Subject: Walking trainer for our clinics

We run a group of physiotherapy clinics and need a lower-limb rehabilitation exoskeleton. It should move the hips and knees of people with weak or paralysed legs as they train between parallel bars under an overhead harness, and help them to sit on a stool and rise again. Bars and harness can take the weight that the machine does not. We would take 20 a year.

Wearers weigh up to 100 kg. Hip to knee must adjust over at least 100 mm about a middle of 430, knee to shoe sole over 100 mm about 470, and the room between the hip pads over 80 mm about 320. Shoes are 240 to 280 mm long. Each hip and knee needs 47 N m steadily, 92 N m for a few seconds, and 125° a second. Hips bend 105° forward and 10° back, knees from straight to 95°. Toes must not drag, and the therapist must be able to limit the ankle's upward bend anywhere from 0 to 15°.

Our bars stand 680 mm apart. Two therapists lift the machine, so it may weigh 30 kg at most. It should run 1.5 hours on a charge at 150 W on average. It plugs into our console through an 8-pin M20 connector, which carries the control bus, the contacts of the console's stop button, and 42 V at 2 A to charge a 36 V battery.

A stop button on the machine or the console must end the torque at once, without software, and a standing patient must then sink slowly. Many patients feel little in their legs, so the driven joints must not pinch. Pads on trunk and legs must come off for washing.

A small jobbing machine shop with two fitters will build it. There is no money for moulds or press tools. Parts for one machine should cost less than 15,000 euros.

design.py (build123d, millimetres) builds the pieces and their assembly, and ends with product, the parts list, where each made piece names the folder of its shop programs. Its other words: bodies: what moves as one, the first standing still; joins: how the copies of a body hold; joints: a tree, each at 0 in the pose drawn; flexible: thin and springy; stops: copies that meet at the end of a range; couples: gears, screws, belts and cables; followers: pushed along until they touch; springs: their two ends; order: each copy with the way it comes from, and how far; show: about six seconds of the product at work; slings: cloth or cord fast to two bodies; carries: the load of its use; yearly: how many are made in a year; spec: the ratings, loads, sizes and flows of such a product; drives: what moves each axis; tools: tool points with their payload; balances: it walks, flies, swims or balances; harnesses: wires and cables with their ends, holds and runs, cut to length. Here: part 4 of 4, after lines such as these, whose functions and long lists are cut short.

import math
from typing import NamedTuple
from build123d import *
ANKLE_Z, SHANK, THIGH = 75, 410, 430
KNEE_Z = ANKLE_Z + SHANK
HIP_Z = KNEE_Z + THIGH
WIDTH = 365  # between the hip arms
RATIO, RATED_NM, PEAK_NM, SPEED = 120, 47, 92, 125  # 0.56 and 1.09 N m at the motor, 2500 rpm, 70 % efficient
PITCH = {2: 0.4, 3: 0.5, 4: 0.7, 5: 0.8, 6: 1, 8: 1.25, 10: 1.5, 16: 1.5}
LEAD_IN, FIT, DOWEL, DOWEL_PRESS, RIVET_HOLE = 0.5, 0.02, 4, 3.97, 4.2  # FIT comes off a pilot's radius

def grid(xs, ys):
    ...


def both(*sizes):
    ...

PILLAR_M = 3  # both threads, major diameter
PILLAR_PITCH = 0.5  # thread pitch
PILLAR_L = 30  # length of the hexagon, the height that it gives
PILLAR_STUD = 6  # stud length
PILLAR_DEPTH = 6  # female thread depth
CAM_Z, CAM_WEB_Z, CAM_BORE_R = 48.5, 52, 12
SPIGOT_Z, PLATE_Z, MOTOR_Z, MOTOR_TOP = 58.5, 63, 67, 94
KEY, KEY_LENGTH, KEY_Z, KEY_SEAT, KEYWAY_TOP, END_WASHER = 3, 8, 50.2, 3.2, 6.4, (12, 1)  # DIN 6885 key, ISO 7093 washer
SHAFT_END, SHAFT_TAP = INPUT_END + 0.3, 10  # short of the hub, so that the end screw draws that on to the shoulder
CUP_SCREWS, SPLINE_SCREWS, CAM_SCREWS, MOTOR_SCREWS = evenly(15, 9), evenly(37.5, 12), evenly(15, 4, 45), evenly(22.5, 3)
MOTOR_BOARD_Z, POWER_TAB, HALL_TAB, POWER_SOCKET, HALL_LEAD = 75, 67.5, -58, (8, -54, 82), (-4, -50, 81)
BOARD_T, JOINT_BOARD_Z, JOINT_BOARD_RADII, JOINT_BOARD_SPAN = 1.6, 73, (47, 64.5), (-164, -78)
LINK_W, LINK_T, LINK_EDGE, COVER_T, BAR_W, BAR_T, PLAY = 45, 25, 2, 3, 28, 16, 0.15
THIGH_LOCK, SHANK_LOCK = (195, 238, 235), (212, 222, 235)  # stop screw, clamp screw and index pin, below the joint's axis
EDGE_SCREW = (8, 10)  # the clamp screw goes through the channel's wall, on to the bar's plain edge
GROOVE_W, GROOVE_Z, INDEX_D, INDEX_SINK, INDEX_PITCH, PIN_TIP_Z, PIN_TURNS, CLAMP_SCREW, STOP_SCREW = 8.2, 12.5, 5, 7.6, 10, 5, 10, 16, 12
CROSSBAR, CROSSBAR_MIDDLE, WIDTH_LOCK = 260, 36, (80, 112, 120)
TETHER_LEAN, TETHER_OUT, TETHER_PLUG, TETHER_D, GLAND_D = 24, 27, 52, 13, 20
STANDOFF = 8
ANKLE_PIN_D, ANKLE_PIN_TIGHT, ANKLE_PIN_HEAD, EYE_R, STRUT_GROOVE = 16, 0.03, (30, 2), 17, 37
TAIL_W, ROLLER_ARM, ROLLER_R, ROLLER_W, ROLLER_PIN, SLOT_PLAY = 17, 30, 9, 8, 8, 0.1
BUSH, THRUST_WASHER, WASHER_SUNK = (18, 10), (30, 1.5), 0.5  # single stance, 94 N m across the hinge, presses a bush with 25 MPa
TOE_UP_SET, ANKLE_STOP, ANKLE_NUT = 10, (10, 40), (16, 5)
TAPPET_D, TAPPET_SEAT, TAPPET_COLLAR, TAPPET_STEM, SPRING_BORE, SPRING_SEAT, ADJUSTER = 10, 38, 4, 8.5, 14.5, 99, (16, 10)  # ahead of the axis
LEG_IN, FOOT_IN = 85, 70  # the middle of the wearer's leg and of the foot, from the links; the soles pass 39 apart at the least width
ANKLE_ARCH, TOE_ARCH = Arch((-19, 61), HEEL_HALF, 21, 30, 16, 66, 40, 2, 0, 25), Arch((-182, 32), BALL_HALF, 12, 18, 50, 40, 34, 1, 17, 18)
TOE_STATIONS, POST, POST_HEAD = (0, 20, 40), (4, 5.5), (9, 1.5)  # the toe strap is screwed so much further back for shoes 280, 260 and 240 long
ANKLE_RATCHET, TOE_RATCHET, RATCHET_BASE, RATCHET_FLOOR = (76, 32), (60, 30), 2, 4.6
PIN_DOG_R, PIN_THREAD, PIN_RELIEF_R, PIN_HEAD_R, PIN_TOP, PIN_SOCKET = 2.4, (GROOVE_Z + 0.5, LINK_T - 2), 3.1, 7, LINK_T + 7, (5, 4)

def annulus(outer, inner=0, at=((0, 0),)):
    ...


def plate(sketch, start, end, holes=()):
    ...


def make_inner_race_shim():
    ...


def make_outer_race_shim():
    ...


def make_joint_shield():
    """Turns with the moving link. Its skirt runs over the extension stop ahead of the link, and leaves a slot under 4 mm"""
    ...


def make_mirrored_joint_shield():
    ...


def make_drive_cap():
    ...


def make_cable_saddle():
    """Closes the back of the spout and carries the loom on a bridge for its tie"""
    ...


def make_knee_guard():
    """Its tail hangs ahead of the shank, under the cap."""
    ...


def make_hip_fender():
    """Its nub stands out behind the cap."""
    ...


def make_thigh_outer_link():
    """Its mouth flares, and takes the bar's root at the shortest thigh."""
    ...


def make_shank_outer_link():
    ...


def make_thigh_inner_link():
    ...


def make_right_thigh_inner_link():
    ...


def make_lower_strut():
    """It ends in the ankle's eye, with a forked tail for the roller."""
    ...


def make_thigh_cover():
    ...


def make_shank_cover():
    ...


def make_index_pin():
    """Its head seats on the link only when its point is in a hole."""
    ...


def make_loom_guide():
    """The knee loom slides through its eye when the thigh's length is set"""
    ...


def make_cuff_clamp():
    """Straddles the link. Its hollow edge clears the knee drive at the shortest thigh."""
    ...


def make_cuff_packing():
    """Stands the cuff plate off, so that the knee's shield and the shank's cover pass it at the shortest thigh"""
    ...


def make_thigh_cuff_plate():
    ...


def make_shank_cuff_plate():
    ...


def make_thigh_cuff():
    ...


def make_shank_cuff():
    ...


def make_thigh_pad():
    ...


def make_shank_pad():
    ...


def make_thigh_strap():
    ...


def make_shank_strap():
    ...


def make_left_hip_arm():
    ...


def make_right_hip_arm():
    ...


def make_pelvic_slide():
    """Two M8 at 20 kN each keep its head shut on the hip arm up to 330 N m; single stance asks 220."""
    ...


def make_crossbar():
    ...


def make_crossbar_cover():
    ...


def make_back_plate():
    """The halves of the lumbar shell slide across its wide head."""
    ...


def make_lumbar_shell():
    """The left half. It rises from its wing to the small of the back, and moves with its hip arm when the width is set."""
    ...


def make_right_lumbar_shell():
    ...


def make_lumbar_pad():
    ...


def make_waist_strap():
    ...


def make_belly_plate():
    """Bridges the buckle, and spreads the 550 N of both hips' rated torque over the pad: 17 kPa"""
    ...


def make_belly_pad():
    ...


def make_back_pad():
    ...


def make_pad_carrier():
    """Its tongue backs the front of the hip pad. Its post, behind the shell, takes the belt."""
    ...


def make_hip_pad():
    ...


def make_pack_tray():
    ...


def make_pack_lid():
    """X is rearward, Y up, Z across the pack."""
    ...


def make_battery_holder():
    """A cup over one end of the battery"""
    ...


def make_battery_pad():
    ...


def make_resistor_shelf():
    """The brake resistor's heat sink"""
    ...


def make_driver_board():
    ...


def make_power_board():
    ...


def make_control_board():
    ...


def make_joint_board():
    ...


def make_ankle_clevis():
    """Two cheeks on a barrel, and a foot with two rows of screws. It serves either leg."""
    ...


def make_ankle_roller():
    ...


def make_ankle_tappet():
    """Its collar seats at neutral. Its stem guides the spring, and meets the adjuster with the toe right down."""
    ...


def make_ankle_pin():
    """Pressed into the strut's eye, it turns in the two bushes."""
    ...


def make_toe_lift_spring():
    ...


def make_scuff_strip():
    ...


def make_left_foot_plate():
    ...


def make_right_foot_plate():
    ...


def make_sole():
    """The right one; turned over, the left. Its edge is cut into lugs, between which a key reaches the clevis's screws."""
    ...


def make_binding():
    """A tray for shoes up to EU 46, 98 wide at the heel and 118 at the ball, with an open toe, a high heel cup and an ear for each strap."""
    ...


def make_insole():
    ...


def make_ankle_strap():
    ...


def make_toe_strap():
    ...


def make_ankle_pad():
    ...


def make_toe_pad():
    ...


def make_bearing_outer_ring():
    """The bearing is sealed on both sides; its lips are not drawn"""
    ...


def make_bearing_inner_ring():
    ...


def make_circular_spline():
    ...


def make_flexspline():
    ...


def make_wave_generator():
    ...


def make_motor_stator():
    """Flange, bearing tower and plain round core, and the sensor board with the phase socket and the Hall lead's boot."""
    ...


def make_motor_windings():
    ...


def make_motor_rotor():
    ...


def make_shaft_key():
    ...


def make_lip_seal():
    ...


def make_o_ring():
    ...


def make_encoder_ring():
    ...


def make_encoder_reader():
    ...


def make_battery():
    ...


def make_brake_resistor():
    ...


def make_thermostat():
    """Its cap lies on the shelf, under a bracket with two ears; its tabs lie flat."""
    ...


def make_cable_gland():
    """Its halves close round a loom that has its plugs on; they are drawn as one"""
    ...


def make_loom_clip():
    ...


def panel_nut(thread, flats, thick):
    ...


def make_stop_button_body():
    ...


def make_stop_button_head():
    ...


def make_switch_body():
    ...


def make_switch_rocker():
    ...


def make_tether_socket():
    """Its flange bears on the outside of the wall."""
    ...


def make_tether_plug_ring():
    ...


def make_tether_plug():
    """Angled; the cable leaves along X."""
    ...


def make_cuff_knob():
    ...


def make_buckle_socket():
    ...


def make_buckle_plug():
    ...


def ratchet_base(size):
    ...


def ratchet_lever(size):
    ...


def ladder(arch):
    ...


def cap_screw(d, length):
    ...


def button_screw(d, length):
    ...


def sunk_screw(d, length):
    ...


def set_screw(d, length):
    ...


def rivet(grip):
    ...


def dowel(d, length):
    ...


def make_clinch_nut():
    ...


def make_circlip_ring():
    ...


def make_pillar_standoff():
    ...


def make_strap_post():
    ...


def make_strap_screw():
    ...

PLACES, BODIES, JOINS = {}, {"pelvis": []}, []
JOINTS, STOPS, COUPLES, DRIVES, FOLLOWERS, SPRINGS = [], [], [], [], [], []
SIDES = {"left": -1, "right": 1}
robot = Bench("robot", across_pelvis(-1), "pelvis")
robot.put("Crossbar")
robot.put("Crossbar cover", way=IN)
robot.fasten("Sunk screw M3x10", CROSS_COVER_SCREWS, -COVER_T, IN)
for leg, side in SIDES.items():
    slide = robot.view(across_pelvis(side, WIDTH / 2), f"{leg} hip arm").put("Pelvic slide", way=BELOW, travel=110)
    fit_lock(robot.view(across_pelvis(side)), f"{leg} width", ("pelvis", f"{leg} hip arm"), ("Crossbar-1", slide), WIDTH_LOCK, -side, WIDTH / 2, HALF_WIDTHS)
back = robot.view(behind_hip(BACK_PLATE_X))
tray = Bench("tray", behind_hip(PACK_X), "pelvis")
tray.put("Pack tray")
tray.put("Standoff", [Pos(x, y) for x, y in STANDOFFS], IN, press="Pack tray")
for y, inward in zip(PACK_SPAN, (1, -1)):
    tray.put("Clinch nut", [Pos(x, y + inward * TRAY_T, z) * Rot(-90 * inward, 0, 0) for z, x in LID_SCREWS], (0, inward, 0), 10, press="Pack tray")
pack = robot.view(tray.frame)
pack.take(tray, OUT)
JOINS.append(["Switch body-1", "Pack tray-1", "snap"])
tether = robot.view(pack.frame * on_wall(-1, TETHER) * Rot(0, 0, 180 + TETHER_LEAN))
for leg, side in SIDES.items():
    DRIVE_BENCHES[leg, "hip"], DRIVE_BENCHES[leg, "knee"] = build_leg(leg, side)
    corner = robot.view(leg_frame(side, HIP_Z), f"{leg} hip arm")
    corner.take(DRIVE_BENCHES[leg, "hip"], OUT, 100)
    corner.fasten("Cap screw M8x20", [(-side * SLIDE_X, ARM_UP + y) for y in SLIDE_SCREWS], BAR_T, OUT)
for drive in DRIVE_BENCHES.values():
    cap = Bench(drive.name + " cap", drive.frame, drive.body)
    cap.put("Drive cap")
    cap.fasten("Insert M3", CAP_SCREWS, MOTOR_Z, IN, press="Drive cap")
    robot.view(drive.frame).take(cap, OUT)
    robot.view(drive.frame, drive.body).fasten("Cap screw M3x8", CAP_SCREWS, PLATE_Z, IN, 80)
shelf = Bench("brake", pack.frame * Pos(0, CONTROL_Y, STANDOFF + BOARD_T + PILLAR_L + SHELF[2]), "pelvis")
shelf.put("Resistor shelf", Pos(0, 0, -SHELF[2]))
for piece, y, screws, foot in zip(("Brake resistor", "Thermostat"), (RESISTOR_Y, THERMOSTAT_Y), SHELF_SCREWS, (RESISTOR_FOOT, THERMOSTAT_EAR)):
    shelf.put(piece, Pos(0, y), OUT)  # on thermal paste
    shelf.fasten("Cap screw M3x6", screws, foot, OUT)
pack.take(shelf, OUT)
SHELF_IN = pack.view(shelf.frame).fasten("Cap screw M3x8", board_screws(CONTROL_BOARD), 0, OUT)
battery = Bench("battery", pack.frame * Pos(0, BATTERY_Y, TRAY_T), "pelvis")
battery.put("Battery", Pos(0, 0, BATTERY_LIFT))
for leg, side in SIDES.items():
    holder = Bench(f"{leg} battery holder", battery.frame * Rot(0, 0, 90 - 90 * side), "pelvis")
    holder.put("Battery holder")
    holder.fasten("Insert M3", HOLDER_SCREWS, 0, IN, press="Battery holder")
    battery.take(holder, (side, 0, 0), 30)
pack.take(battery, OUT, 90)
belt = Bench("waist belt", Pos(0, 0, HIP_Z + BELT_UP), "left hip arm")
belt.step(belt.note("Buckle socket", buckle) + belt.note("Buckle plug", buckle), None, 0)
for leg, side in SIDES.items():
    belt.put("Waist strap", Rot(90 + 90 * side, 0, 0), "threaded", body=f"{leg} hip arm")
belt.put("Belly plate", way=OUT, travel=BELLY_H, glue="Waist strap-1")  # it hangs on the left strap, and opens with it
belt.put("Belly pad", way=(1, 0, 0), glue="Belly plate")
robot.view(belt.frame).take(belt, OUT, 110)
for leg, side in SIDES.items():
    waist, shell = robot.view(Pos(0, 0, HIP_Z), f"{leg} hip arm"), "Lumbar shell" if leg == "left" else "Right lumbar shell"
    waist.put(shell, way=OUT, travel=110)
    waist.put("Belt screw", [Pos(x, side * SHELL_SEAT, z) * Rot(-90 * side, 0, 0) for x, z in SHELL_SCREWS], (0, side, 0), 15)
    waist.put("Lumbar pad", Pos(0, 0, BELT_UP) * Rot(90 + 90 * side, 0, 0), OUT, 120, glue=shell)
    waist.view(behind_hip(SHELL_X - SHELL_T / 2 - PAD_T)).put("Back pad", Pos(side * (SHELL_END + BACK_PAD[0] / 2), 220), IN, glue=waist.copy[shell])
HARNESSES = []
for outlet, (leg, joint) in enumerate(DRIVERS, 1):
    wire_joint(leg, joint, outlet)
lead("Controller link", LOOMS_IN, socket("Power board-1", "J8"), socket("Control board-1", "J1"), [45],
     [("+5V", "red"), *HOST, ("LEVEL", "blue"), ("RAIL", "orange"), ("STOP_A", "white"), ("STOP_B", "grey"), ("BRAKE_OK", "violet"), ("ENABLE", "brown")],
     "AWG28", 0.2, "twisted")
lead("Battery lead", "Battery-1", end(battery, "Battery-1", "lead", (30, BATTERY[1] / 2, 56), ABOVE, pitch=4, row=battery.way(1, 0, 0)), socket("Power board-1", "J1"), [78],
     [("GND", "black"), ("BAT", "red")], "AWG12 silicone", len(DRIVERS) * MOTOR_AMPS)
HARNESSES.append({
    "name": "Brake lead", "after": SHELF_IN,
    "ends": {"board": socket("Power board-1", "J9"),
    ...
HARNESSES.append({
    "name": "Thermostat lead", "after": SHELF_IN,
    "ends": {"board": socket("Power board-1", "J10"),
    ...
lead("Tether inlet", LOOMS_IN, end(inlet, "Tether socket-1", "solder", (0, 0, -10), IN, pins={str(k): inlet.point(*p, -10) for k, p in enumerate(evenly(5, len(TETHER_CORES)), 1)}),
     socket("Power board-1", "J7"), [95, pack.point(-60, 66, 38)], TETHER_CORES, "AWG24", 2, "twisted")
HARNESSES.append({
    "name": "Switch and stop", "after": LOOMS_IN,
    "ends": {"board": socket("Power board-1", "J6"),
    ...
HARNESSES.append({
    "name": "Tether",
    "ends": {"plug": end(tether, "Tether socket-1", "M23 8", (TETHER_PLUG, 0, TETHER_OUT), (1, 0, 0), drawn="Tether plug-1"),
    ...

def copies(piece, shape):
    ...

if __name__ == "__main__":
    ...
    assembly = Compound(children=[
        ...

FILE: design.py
        *copies("Joint shield", make_joint_shield()),  # Joint shield
        *copies("Drive cap", make_drive_cap()),  # Drive cap
        *copies("Cable saddle", make_cable_saddle()),  # Cable saddle
        *copies("Knee guard", make_knee_guard()),  # Knee guard
        *copies("Hip fender", make_hip_fender()),  # Hip fender
        *copies("Thigh outer link", make_thigh_outer_link()),  # Thigh outer link
        *copies("Shank outer link", make_shank_outer_link()),  # Shank outer link
        *copies("Thigh inner link", make_thigh_inner_link()),  # Thigh inner link
        *copies("Right thigh inner link", make_right_thigh_inner_link()),  # Right thigh inner link
        *copies("Lower strut", make_lower_strut()),  # Lower strut
        *copies("Thigh cover", make_thigh_cover()),  # Thigh cover
        *copies("Shank cover", make_shank_cover()),  # Shank cover
        *copies("Index pin", make_index_pin()),  # Index pin
        *copies("Loom guide", make_loom_guide()),  # Loom guide
        *copies("Cuff clamp", make_cuff_clamp()),  # Cuff clamp
        *copies("Thigh cuff plate", make_thigh_cuff_plate()),  # Thigh cuff plate
        *copies("Shank cuff plate", make_shank_cuff_plate()),  # Shank cuff plate
        *copies("Thigh cuff", make_thigh_cuff()),  # Thigh cuff
        *copies("Shank cuff", make_shank_cuff()),  # Shank cuff
        *copies("Thigh pad", make_thigh_pad()),  # Thigh pad
        *copies("Shank pad", make_shank_pad()),  # Shank pad
        *copies("Thigh strap", make_thigh_strap()),  # Thigh strap
        *copies("Shank strap", make_shank_strap()),  # Shank strap
        *copies("Left hip arm", make_left_hip_arm()),  # Left hip arm
        *copies("Right hip arm", make_right_hip_arm()),  # Right hip arm
        *copies("Pelvic slide", make_pelvic_slide()),  # Pelvic slide
        *copies("Crossbar", make_crossbar()),  # Crossbar
        *copies("Crossbar cover", make_crossbar_cover()),  # Crossbar cover
        *copies("Back plate", make_back_plate()),  # Back plate
        *copies("Lumbar shell", make_lumbar_shell()),  # Lumbar shell
        *copies("Lumbar pad", make_lumbar_pad()),  # Lumbar pad
        *copies("Waist strap", make_waist_strap()),  # Waist strap
        *copies("Belly plate", make_belly_plate()),  # Belly plate
        *copies("Belly pad", make_belly_pad()),  # Belly pad
        *copies("Back pad", make_back_pad()),  # Back pad
        *copies("Pad carrier", make_pad_carrier()),  # Pad carrier
        *copies("Hip pad", make_hip_pad()),  # Hip pad
        *copies("Pack tray", make_pack_tray()),  # Pack tray
        *copies("Pack lid", make_pack_lid()),  # Pack lid
        *copies("Battery holder", make_battery_holder()),  # Battery holder
        *copies("Resistor shelf", make_resistor_shelf()),  # Resistor shelf
        *copies("Driver board", make_driver_board()),  # Driver board
        *copies("Power board", make_power_board()),  # Power board
        *copies("Control board", make_control_board()),  # Control board
        *copies("Joint board", make_joint_board()),  # Joint board
        *copies("Ankle clevis", make_ankle_clevis()),  # Ankle clevis
        *copies("Ankle pin", make_ankle_pin()),  # Ankle pin
        *copies("Toe-lift spring", make_toe_lift_spring()),  # Toe-lift spring
        *copies("Left foot plate", make_left_foot_plate()),  # Left foot plate
        *copies("Right foot plate", make_right_foot_plate()),  # Right foot plate
        *copies("Sole", make_sole()),  # Sole
        *copies("Binding", make_binding()),  # Binding
        *copies("Insole", make_insole()),  # Insole
        *copies("Scuff strip", make_scuff_strip()),  # Scuff strip
        *copies("Ankle strap", make_ankle_strap()),  # Ankle strap
        *copies("Toe strap", make_toe_strap()),  # Toe strap
        *copies("Ankle pad", make_ankle_pad()),  # Ankle pad
        *copies("Toe pad", make_toe_pad()),  # Toe pad
        *copies("Battery pad", make_battery_pad()),  # Battery pad
        *copies("Inner race shim", make_inner_race_shim()),  # Inner race shim
        *copies("Outer race shim", make_outer_race_shim()),  # Outer race shim
        *copies("Mirrored joint shield", make_mirrored_joint_shield()),  # Mirrored joint shield
        *copies("Cuff packing", make_cuff_packing()),  # Cuff packing
        *copies("Right lumbar shell", make_right_lumbar_shell()),  # Right lumbar shell
        *copies("Ankle roller", make_ankle_roller()),  # Ankle roller
        *copies("Ankle tappet", make_ankle_tappet()),  # Ankle tappet
        *copies("Bearing outer ring", make_bearing_outer_ring()),  # Bearing outer ring
        *copies("Bearing inner ring", make_bearing_inner_ring()),  # Bearing inner ring
        *copies("Circular spline", make_circular_spline()),  # Circular spline
        *copies("Flexspline", make_flexspline()),  # Flexspline
        *copies("Wave generator", make_wave_generator()),  # Wave generator
        *copies("Motor stator", make_motor_stator()),  # Motor stator
        *copies("Motor windings", make_motor_windings()),  # Motor windings
        *copies("Motor rotor", make_motor_rotor()),  # Motor rotor
        *copies("Shaft key", make_shaft_key()),  # Shaft key
        *copies("End washer", plate(annulus(END_WASHER[0] / 2, 2.15), 0, END_WASHER[1])),  # End washer
        *copies("Shaft seal", make_lip_seal()),  # Shaft seal
        *copies("O-ring", make_o_ring()),  # O-ring
        *copies("Encoder ring", make_encoder_ring()),  # Encoder ring
        *copies("Encoder reader", make_encoder_reader()),  # Encoder reader
        *copies("Battery", make_battery()),  # Battery
        *copies("Brake resistor", make_brake_resistor()),  # Brake resistor
        *copies("Thermostat", make_thermostat()),  # Thermostat
        *copies("Cable gland", make_cable_gland()),  # Cable gland
        *copies("Loom clip", make_loom_clip()),  # Loom clip
        *copies("Gland nut", panel_nut(GLAND_D, 26, 4)),  # Gland nut
        *copies("Stop button body", make_stop_button_body()),  # Stop button body
        *copies("Stop button head", make_stop_button_head()),  # Stop button head
        *copies("Stop button nut", panel_nut(22, 27, 5)),  # Stop button nut
        *copies("Switch body", make_switch_body()),  # Switch body
        *copies("Switch rocker", make_switch_rocker()),  # Switch rocker
        *copies("Tether socket", make_tether_socket()),  # Tether socket
        *copies("Socket nut", panel_nut(20, 23, 3)),  # Socket nut
        *copies("Tether plug ring", make_tether_plug_ring()),  # Tether plug ring
        *copies("Tether plug", make_tether_plug()),  # Tether plug
        *copies("Cuff knob", make_cuff_knob()),  # Cuff knob
        *copies("Buckle socket", make_buckle_socket()),  # Buckle socket
        *copies("Buckle plug", make_buckle_plug()),  # Buckle plug
        *copies("Ankle ratchet base", ratchet_base(ANKLE_RATCHET)),  # Ankle ratchet base
        *copies("Ankle ratchet lever", ratchet_lever(ANKLE_RATCHET)),  # Ankle ratchet lever
        *copies("Toe ratchet base", ratchet_base(TOE_RATCHET)),  # Toe ratchet base
        *copies("Toe ratchet lever", ratchet_lever(TOE_RATCHET)),  # Toe ratchet lever
        *copies("Ankle ladder", ladder(ANKLE_ARCH)),  # Ankle ladder
        *copies("Toe ladder", ladder(TOE_ARCH)),  # Toe ladder
        *copies("Board spacer", plate(annulus(3, 1.6), 0, JOINT_BOARD_Z - MOTOR_Z)),  # Board spacer
        *copies("Standoff", plate(annulus(2.1, 1.5), 0, STANDOFF)),  # Standoff
        *copies("Pillar", make_pillar_standoff()),  # Pillar
        *copies("Clinch nut", make_clinch_nut()),  # Clinch nut
        *copies("Insert M3", plate(annulus(2, 1.5), -5, 0)),  # Insert M3
        *copies("Dowel", dowel(DOWEL, 10)),  # Dowel
        *copies("Roller pin", dowel(ROLLER_PIN, BAR_T)),  # Roller pin
        *copies("Ankle bush", plate(annulus(BUSH[0] / 2, ANKLE_PIN_D / 2 + FIT), 0, BUSH[1])),  # Ankle bush
        *copies("Thrust washer", plate(annulus(THRUST_WASHER[0] / 2, ANKLE_PIN_D / 2 + SLOT_PLAY), 0, THRUST_WASHER[1])),  # Thrust washer
        *copies("Ankle clip", make_circlip_ring()),  # Ankle clip
        *copies("Clamp screw", button_screw(8, CLAMP_SCREW)),  # Clamp screw
        *copies("Black clamp screw", button_screw(8, CLAMP_SCREW)),  # Black clamp screw
        *copies("Edge screw", set_screw(*EDGE_SCREW)),  # Edge screw
        *copies("Stop screw", button_screw(8, STOP_SCREW)),  # Stop screw
        *copies("Lid screw", button_screw(4, 6)),  # Lid screw
        *copies("Belt screw", button_screw(4, 10)),  # Belt screw
        *copies("Spring adjuster", set_screw(*ADJUSTER)),  # Spring adjuster
        *copies("Ankle stop screw", set_screw(*ANKLE_STOP)),  # Ankle stop screw
        *copies("Ankle stop nut", panel_nut(ANKLE_STOP[0], *ANKLE_NUT)),  # Ankle stop nut
        *copies("Strap post", make_strap_post()),  # Strap post
        *copies("Strap screw", make_strap_screw()),  # Strap screw
        *copies("Cap screw M2x10", cap_screw(2, 10)),  # Cap screw M2x10
        *copies("Cap screw M3x6", cap_screw(3, 6)),  # Cap screw M3x6
        *copies("Cap screw M3x8", cap_screw(3, 8)),  # Cap screw M3x8
        *copies("Cap screw M3x12", cap_screw(3, 12)),  # Cap screw M3x12
        *copies("Cap screw M3x16", cap_screw(3, 16)),  # Cap screw M3x16
        *copies("Cap screw M4x12", cap_screw(4, 12)),  # Cap screw M4x12
        *copies("Cap screw M4x16", cap_screw(4, 16)),  # Cap screw M4x16
        *copies("Cap screw M4x30", cap_screw(4, 30)),  # Cap screw M4x30
        *copies("Cap screw M5x12", cap_screw(5, 12)),  # Cap screw M5x12
        *copies("Cap screw M5x30", cap_screw(5, 30)),  # Cap screw M5x30
        *copies("Cap screw M6x12", cap_screw(6, 12)),  # Cap screw M6x12
        *copies("Cap screw M8x20", cap_screw(8, 20)),  # Cap screw M8x20
        *copies("Button screw M4x10", button_screw(4, 10)),  # Button screw M4x10
        *copies("Button screw M4x12", button_screw(4, 12)),  # Button screw M4x12
        *copies("Button screw M5x20", button_screw(5, 20)),  # Button screw M5x20
        *copies("Sunk screw M3x6", sunk_screw(3, 6)),  # Sunk screw M3x6
        *copies("Sunk screw M3x8", sunk_screw(3, 8)),  # Sunk screw M3x8
        *copies("Sunk screw M3x10", sunk_screw(3, 10)),  # Sunk screw M3x10
        *copies("Sunk screw M4x10", sunk_screw(4, 10)),  # Sunk screw M4x10
        *copies("Sunk screw M4x16", sunk_screw(4, 16)),  # Sunk screw M4x16
        *copies("Sunk screw M4x20", sunk_screw(4, 20)),  # Sunk screw M4x20
        *copies("Sunk screw M5x12", sunk_screw(5, 12)),  # Sunk screw M5x12
        *copies("Sunk screw M5x16", sunk_screw(5, 16)),  # Sunk screw M5x16
        *copies("Rivet 4x5", rivet(5)),  # Rivet 4x5
        *copies("Rivet 4x5.5", rivet(5.5)),  # Rivet 4x5.5
        *copies("Rivet 4x6", rivet(6)),  # Rivet 4x6
    ])


# ================================================================ product
AL7075, AL6061, AL5052 = "aluminium 7075-T6", "aluminium 6061-T6", "aluminium 5052-H32"
BLACK, BRIGHT, WHITE, PLASTIC, RED = "black anodised", "anodised aluminium", "white plastic", "black plastic", "#f0452d plastic"
WEBBING, PADDING = "black fabric", "#26282b fabric"
MOTOR = "flat brushless motor 90 x 27, 36 V, 0.56 N m at 4.8 A, 2500 rpm, Hall sensors and thermistor, keyed shaft"
REDUCER = "strain wave reducer, flat component set 25, 120 to 1, 47 N m"
BEARING = "crossed roller bearing 70 x 100 x 13, split outer ring, sealed, 27.7 kN"
ENCODER = "magnetic encoder ring and reader 84, bore 78, absolute 17 bit, 5 V supply, 3.3 V SSI"
STOP = "emergency stop button 22 mm, short body, 40 mm head, twist release, 2 NC"
PLUG = "angled circular cable plug M20, 8 pins, 250 V, 5 A"
SWITCH = "round rocker switch, hole 20, on-off, 6 A 250 V"
BUCKLE = "side-release belt buckle for 50 mm webbing, round bars, 2 kN"
LADDER = "toothed ladder strap for bindings, 18 x 2, cut to length"


def threads(male, d, at, start, end, pitch=None):
    return [{"male": male, "d": d, "pitch": pitch or PITCH[d], "from": [x, y, start], "to": [x, y, end]} for x, y in at]


def pin_threads(ys):
    return threads(False, 8, grid([0], ys), LINK_T, BAR_T + PLAY)


def made(folder, material, finish, **more):
    return {"folder": folder, "material": material, "finish": finish, **more}


def bought(name, material, finish, grams, tapped=None):
    return {"bought": name, "material": material, "finish": finish, "grams": grams, **({"threads": tapped} if tapped else {})}


def pose(left, right, seconds):
    """Hip, knee and ankle of each leg."""
    return {"move": {f"{leg} {joint}": angle for leg, angles in zip(SIDES, (left, right)) for joint, angle in zip(("hip", "knee", "ankle"), angles)}, "seconds": seconds}


def leg_load(count, side):
    """One leg of a wearer of 100 kg: thigh, shank and foot, each at its centre of mass."""
    y, foot = (side * (WIDTH / 2 - inboard) for inboard in (LEG_IN, FOOT_IN))
    return [{"on": f"Thigh cuff-{count}", "at": [0, y, HIP_Z - 0.43 * THIGH], "payload_kg": 10},
            {"on": f"Shank cuff-{count}", "at": [0, y, KNEE_Z - 0.43 * SHANK], "payload_kg": 4.65},
            {"on": f"Binding-{count}", "at": [-60, foot, 45], "payload_kg": 1.45}]


STAND, SWING, HEEL_STRIKE, PUSH_OFF, SIT = (0, 0, 0), (40, 58, 0), (24, 6, -10), (-11, 3, TOE_UP_SET), (92, 96, 4)

product = {
    "name": "Lower-limb rehabilitation exoskeleton",
    "yearly": 20,
    "pieces": {
        "Drive housing": made("drive_housing", AL7075, BLACK),
        "Output hub": made("output_hub", AL7075, BRIGHT),
        "Cup washer": made("cup_washer", "stainless steel 304", "stainless steel"),
        "Motor plate": made("motor_plate", AL6061, BLACK),
        "Input hub": made("input_hub", "steel C45", "blackened steel"),
        "Joint shield": made("joint_shield", "PETG", PLASTIC),
        "Drive cap": made("drive_cap", "ABS", WHITE),
        "Cable saddle": made("cable_saddle", "ABS", WHITE),
        "Knee guard": made("knee_guard", "acetal (POM)", WHITE),
        "Hip fender": made("hip_fender", "acetal (POM)", WHITE),
        "Thigh outer link": made("thigh_outer_link", AL7075, BLACK, threads=pin_threads([-THIGH_LOCK[2]])),
        "Shank outer link": made("shank_outer_link", AL7075, BLACK, threads=pin_threads([-SHANK_LOCK[2]])),
        "Thigh inner link": made("thigh_inner_link", AL7075, BLACK),
        "Right thigh inner link": made("right_thigh_inner_link", AL7075, BLACK),
        "Lower strut": made("lower_strut", AL7075, BRIGHT),
        "Thigh cover": made("thigh_cover", AL7075, BLACK),
        "Shank cover": made("shank_cover", AL7075, BLACK),
        "Index pin": made("index_pin", "alloy steel 42CrMo4", "nickel", threads=threads(True, 8, [(0, 0)], *PIN_THREAD)),
        "Loom guide": made("loom_guide", "PETG", PLASTIC),
        "Cuff clamp": made("cuff_clamp", AL7075, BLACK),
        "Thigh cuff plate": made("thigh_cuff_plate", AL7075, BRIGHT),
        "Shank cuff plate": made("shank_cuff_plate", AL7075, BLACK),
        "Thigh cuff": made("thigh_cuff", AL7075, BLACK),
        "Shank cuff": made("shank_cuff", AL7075, BLACK),
        "Thigh pad": made("thigh_pad", "foam", PADDING),
        "Shank pad": made("shank_pad", "foam", PADDING),
        "Thigh strap": made("thigh_strap", "fabric", WEBBING),
        "Shank strap": made("shank_strap", "fabric", WEBBING),
        "Left hip arm": made("left_hip_arm", AL7075, BLACK),
        "Right hip arm": made("right_hip_arm", AL7075, BLACK),
        "Pelvic slide": made("pelvic_slide", AL7075, BLACK),
        "Crossbar": made("crossbar", AL7075, BLACK, threads=pin_threads(both(WIDTH_LOCK[2]))),
        "Crossbar cover": made("crossbar_cover", AL7075, BLACK),
        "Back plate": made("back_plate", AL7075, BLACK),
        "Lumbar shell": made("lumbar_shell", "PETG", PLASTIC),
        "Lumbar pad": made("lumbar_pad", "foam", PADDING),
        "Waist strap": made("waist_strap", "fabric", WEBBING),
        "Belly plate": made("belly_plate", "ABS", PLASTIC),
        "Belly pad": made("belly_pad", "foam", PADDING),
        "Back pad": made("back_pad", "foam", PADDING),
        "Pad carrier": made("pad_carrier", AL7075, BRIGHT),
        "Hip pad": made("hip_pad", "foam", PADDING),
        "Pack tray": made("pack_tray", AL5052, "black paint"),
        "Pack lid": made("pack_lid", AL5052, "black paint"),
        "Battery holder": made("battery_holder", "PETG", PLASTIC),
        "Resistor shelf": made("resistor_shelf", AL6061, BLACK),
        "Driver board": made("driver_board", "FR4", "green"),
        "Power board": made("power_board", "FR4", "green"),
        "Control board": made("control_board", "FR4", "green"),
        "Joint board": made("joint_board", "FR4", "green"),
        "Ankle clevis": made("ankle_clevis", AL7075, BLACK),
        "Ankle pin": made("ankle_pin", "alloy steel 42CrMo4", "nickel"),
        "Toe-lift spring": made("toe_lift_spring", "spring steel", "steel"),
        "Left foot plate": made("left_foot_plate", AL7075, BLACK),
        "Right foot plate": made("right_foot_plate", AL7075, BLACK),
        "Sole": made("sole", "rubber NR", "black rubber"),
        "Binding": made("binding", "PETG", PLASTIC),
        "Insole": made("insole", "foam", PADDING),
        "Scuff strip": made("scuff_strip", "ABS", "#b8323a plastic"),
        "Ankle strap": made("ankle_strap", "fabric", WEBBING),
        "Toe strap": made("toe_strap", "fabric", WEBBING),
        "Ankle pad": made("ankle_pad", "foam", PADDING),
        "Toe pad": made("toe_pad", "foam", PADDING),
        "Battery pad": made("battery_pad", "foam", PADDING),
        "Inner race shim": made("inner_race_shim", "stainless steel 304", "stainless steel"),
        "Outer race shim": made("outer_race_shim", "stainless steel 304", "stainless steel"),
        "Mirrored joint shield": made("mirrored_joint_shield", "PETG", PLASTIC),
        "Cuff packing": made("cuff_packing", AL6061, BLACK),
        "Right lumbar shell": made("right_lumbar_shell", "PETG", PLASTIC),
        "Ankle roller": made("ankle_roller", "alloy steel 42CrMo4", "blackened steel"),
        "Ankle tappet": made("ankle_tappet", "alloy steel 42CrMo4", "blackened steel"),
        "Bearing outer ring": bought(BEARING, "bearing steel", "ground steel", 199.7),
        "Bearing inner ring": bought(BEARING, "bearing steel", "ground steel", 150.3),
        "Circular spline": bought(REDUCER, "cast iron", "grey steel", 112),
        "Flexspline": bought(REDUCER, "alloy steel", "bright steel", 42),
        "Wave generator": bought(REDUCER, "bearing steel", "bright steel", 86, threads(False, 3, CAM_SCREWS, CAM_WEB_Z, CAM_Z)),
        "Motor stator": bought(MOTOR, "laminated silicon steel", "steel", 270, threads(False, 5, MOTOR_SCREWS, MOTOR_Z, MOTOR_BOARD_Z + 0.5)),
        "Motor windings": bought(MOTOR, "copper", "copper", 100),
        "Motor rotor": bought(MOTOR, "steel", "bright steel", 230, threads(False, 4, [(0, 0)], SHAFT_END, SHAFT_END + SHAFT_TAP)),
        "Shaft key": bought("parallel key DIN6885 A 3 x 3 x 8, steel C45", "steel C45", "steel", 0.5),
        "End washer": bought("large or penny washer ISO7093 M4, 12 x 1, zinc steel", "steel", "zinc steel", 0.8),
        "Shaft seal": bought("rotary shaft seal 12 x 22 x 5, type A, nbr", "rubber", "black rubber", 3.3),
        "O-ring": {"bought": "ORING 82x1.5"},
        "Encoder ring": bought(ENCODER, "stainless steel", "blackened steel", 22),
        "Encoder reader": bought(ENCODER, "zinc die casting", PLASTIC, 5),
        "Battery": bought("lithium-ion battery 36 V 7 Ah, 10S2P, with protection board and thermistor", "cells in shrink sleeve", "blue plastic", 1020),
        "Brake resistor": bought("wirewound resistor 4R7, 50 W, aluminium housing, 500 W for 1 s", "aluminium", "#c9a227 anodised", 32),
        "Thermostat": bought("bimetal disc thermostat, 80 C, opens when hot, 10 A, flat tabs", "phenolic", PLASTIC, 5),
        "Cable gland": bought("split cable gland M20 x 1.5 for cables with plugs, cable 8 to 9 mm, nylon", "pa6", PLASTIC, 9, threads(True, GLAND_D, [(0, 0)], 0, -8, 1.5)),
        "Loom clip": bought("nylon P-clip for an 8.5 mm cable, M4 hole", "pa6", PLASTIC, 0.8),
        "Gland nut": bought("split gland locknut M20 x 1.5, nylon", "pa6", PLASTIC, 2, threads(False, GLAND_D, [(0, 0)], 0, 4, 1.5)),
        "Stop button body": bought(STOP, "pa6", "yellow plastic", 24, threads(True, 22, [(0, 0)], 0, -13, 1.5)),
        "Stop button head": bought(STOP, "pa6", "red plastic", 12),
        "Stop button nut": bought("panel nut M22 x 1.5, nylon", "pa6", "grey plastic", 2, threads(False, 22, [(0, 0)], 0, 5, 1.5)),
        "Switch body": bought(SWITCH, "pa6", PLASTIC, 4.1),
        "Switch rocker": bought(SWITCH, "pc", PLASTIC, 1.6),
        "Tether socket": bought("circular panel socket M20, 8 pins, 250 V, 5 A", "zinc alloy", "nickel", 20, threads(True, 20, [(0, 0)], 0, -10, 1) + threads(True, 20, [(0, 0)], 2.5, 11, 1)),
        "Socket nut": bought("panel nut M20 x 1, brass", "brass", "nickel", 3, threads(False, 20, [(0, 0)], 0, 3, 1)),
        "Tether plug ring": bought(PLUG, "brass", "nickel", 18, threads(False, 20, [(0, 0)], 3, 11, 1)),
        "Tether plug": bought(PLUG, "pa6", PLASTIC, 22),
        "Cuff knob": bought("knurled thumb screw M6, 18 mm head", "steel", PLASTIC, 9, threads(True, 6, [(0, 0)], 0, -22)),
        "Buckle socket": bought(BUCKLE, "aluminium", BLACK, 26),
        "Buckle plug": bought(BUCKLE, "aluminium", BLACK, 40),
        "Ankle ratchet base": bought("ratchet buckle for bindings, 76 x 32", "pa6", PLASTIC, 6),
        "Ankle ratchet lever": bought("ratchet buckle for bindings, 76 x 32", "pa6", RED, 14),
        "Toe ratchet base": bought("ratchet buckle for bindings, 60 x 30", "pa6", PLASTIC, 5),
        "Toe ratchet lever": bought("ratchet buckle for bindings, 60 x 30", "pa6", RED, 10),
        "Ankle ladder": bought(LADDER, "TPU", PLASTIC, 9),
        "Toe ladder": bought(LADDER, "TPU", PLASTIC, 7),
        "Board spacer": bought("aluminium round spacer M3 x 6, plain, outside 6", "aluminium", "aluminium", 0.3),
        "Standoff": {"bought": "STANDOFF M3x8"},
        "Pillar": bought("male-female hexagon standoff M3 x 30 + 6, 5.5 across flats, brass", "brass", "brass", 6.68,
                         threads(True, PILLAR_M, [(0, 0)], -1.5 * PILLAR_PITCH, -PILLAR_STUD) + threads(False, PILLAR_M, [(0, 0)], PILLAR_L, PILLAR_L - PILLAR_DEPTH)),
        "Clinch nut": {"bought": "CLINCH M4"},
        "Insert M3": {"bought": "INSERT M3x5"},
        "Dowel": {"bought": "ISO2338 4x10"},
        "Roller pin": bought("hardened dowel pin 8 m6 x 16, steel, ISO 8734", "hardened steel, 60 HRC", "ground steel", 6.3),
        "Ankle bush": bought("wrapped composite bush 16 x 18 x 10", "mild steel strip with sintered bronze and PTFE lining", "tin-plated steel", 4),
        "Thrust washer": bought("polymer thrust washer 16 x 30 x 1.5", "acetal (POM)", PLASTIC, 1.1),

        "Ankle clip": bought("shaft circlip DIN 471 16 x 1, groove 15.2 x 1.1", "spring steel", "blackened steel", 0.8) | {"flexible": True},
        "Clamp screw": {"bought": "ISO7380 M8x16", "finish": "stainless steel"},
        "Black clamp screw": {"bought": "ISO7380 M8x16", "finish": "blackened steel"},
        "Edge screw": {"bought": "ISO4026 M8x10", "finish": "blackened steel"},
        "Stop screw": {"bought": "ISO7380 M8x12", "finish": "stainless steel"},
        "Lid screw": {"bought": "ISO7380 M4x6", "finish": "blackened steel"},
        "Belt screw": {"bought": "ISO7380 M4x10", "finish": "blackened steel"},
        "Spring adjuster": bought("socket set screw DIN 913 M16 x 1.5 x 10, flat point, with locking patch", "steel", "blackened steel", 12, threads(True, ADJUSTER[0], [(0, 0)], 0, -ADJUSTER[1])),
        "Ankle stop screw": {"bought": "ISO4026 M10x40", "finish": "blackened steel"},
        "Ankle stop nut": {"bought": "ISO4035 M10", "finish": "blackened steel"},
        "Strap post": bought("sleeve nut M3 for straps, barrel 4 x 5.5, flat head 9", "steel", "blackened steel", 0.9, threads(False, 3, [(0, 0)], -POST[1], 0)),
        "Strap screw": bought("socket screw M3 x 5 for sleeve nuts, flat head 9", "steel", "blackened steel", 0.9, threads(True, 3, [(0, 0)], 0, -5)),
        "Cap screw M2x10": {"bought": "ISO4762 M2x10", "finish": "blackened steel"},
        "Cap screw M3x6": {"bought": "ISO4762 M3x6", "finish": "blackened steel"},
        "Cap screw M3x8": {"bought": "ISO4762 M3x8", "finish": "blackened steel"},
        "Cap screw M3x12": {"bought": "ISO4762 M3x12", "finish": "blackened steel"},
        "Cap screw M3x16": {"bought": "ISO4762 M3x16", "finish": "blackened steel"},
        "Cap screw M4x12": {"bought": "ISO4762 M4x12", "finish": "blackened steel"},
        "Cap screw M4x16": {"bought": "ISO4762 M4x16 12.9", "finish": "blackened steel"},
        "Cap screw M4x30": {"bought": "ISO4762 M4x30 12.9", "finish": "blackened steel"},
        "Cap screw M5x12": {"bought": "ISO4762 M5x12", "finish": "blackened steel"},
        "Cap screw M5x30": {"bought": "ISO4762 M5x30", "finish": "blackened steel"},
        "Cap screw M6x12": {"bought": "ISO4762 M6x12", "finish": "blackened steel"},
        "Cap screw M8x20": {"bought": "ISO4762 M8x20", "finish": "zinc steel"},
        "Button screw M4x10": {"bought": "ISO7380 M4x10", "finish": "stainless steel"},
        "Button screw M4x12": {"bought": "ISO7380 M4x12", "finish": "stainless steel"},
        "Button screw M5x20": {"bought": "ISO7380 M5x20", "finish": "stainless steel"},
        "Sunk screw M3x6": {"bought": "ISO10642 M3x6", "finish": "blackened steel"},
        "Sunk screw M3x8": {"bought": "ISO10642 M3x8", "finish": "blackened steel"},
        "Sunk screw M3x10": {"bought": "ISO10642 M3x10", "finish": "blackened steel"},
        "Sunk screw M4x10": {"bought": "ISO10642 M4x10", "finish": "blackened steel"},
        "Sunk screw M4x16": {"bought": "ISO10642 M4x16", "finish": "blackened steel"},
        "Sunk screw M4x20": {"bought": "ISO10642 M4x20", "finish": "blackened steel"},
        "Sunk screw M5x12": {"bought": "ISO10642 M5x12", "finish": "blackened steel"},
        "Sunk screw M5x16": {"bought": "ISO10642 M5x16", "finish": "blackened steel"},
        "Rivet 4x5": {"bought": "RIVET 4x5", "finish": "blackened steel"},
        "Rivet 4x5.5": {"bought": "RIVET 4x5.5", "finish": "blackened steel"},
        "Rivet 4x6": {"bought": "RIVET 4x6", "finish": "blackened steel"},
    },
    "bodies": BODIES,
    "joins": JOINS,
    "joints": JOINTS,  # the stop button, main switch, buckle and ratchets move too, inside their bought units
    "stops": STOPS,
    "couples": COUPLES,
    "drives": DRIVES,
    # Swinging this leg, a hip needs 40 N m at the top of a step and a knee 22 N m; held straight out, which no exercise asks, it takes the hip's peak.
    # Rising from a seat, the knees' peak lifts about 700 N at 0.26 m. The wearer's arms on the bars and the overhead harness take the rest.
    "tools": leg_load(1, -1) + leg_load(2, 1),
    "followers": FOLLOWERS,
    "springs": SPRINGS,
    "slings": [["Waist strap-2", "right hip arm", "left hip arm"]],
    "harnesses": HARNESSES,
    "order": robot.steps,
    "balances": True,  # it walks; its wearer keeps the balance, with bars and a harness
    "show": [pose(SWING, STAND, 0.7), pose(HEEL_STRIKE, PUSH_OFF, 0.7), pose(STAND, SWING, 0.7), pose(PUSH_OFF, HEEL_STRIKE, 0.7),
             pose(SWING, STAND, 0.7), pose(STAND, STAND, 0.7), pose(SIT, SIT, 1.6), pose(STAND, STAND, 1.6)],
    "carries": [{"on": ["Pad carrier-1", "Pad carrier-2"], "newtons": 1000}],  # a wearer of 100 kg who slumps into the belt, which is screwed to these
    "spec": {"grams": 21000, "volts": 36, "watts": 150, "run_hours": 1.5,
             "loads": [{"joint": drive["joint"], "newton_metres": PEAK_NM} for drive in DRIVES]},
}
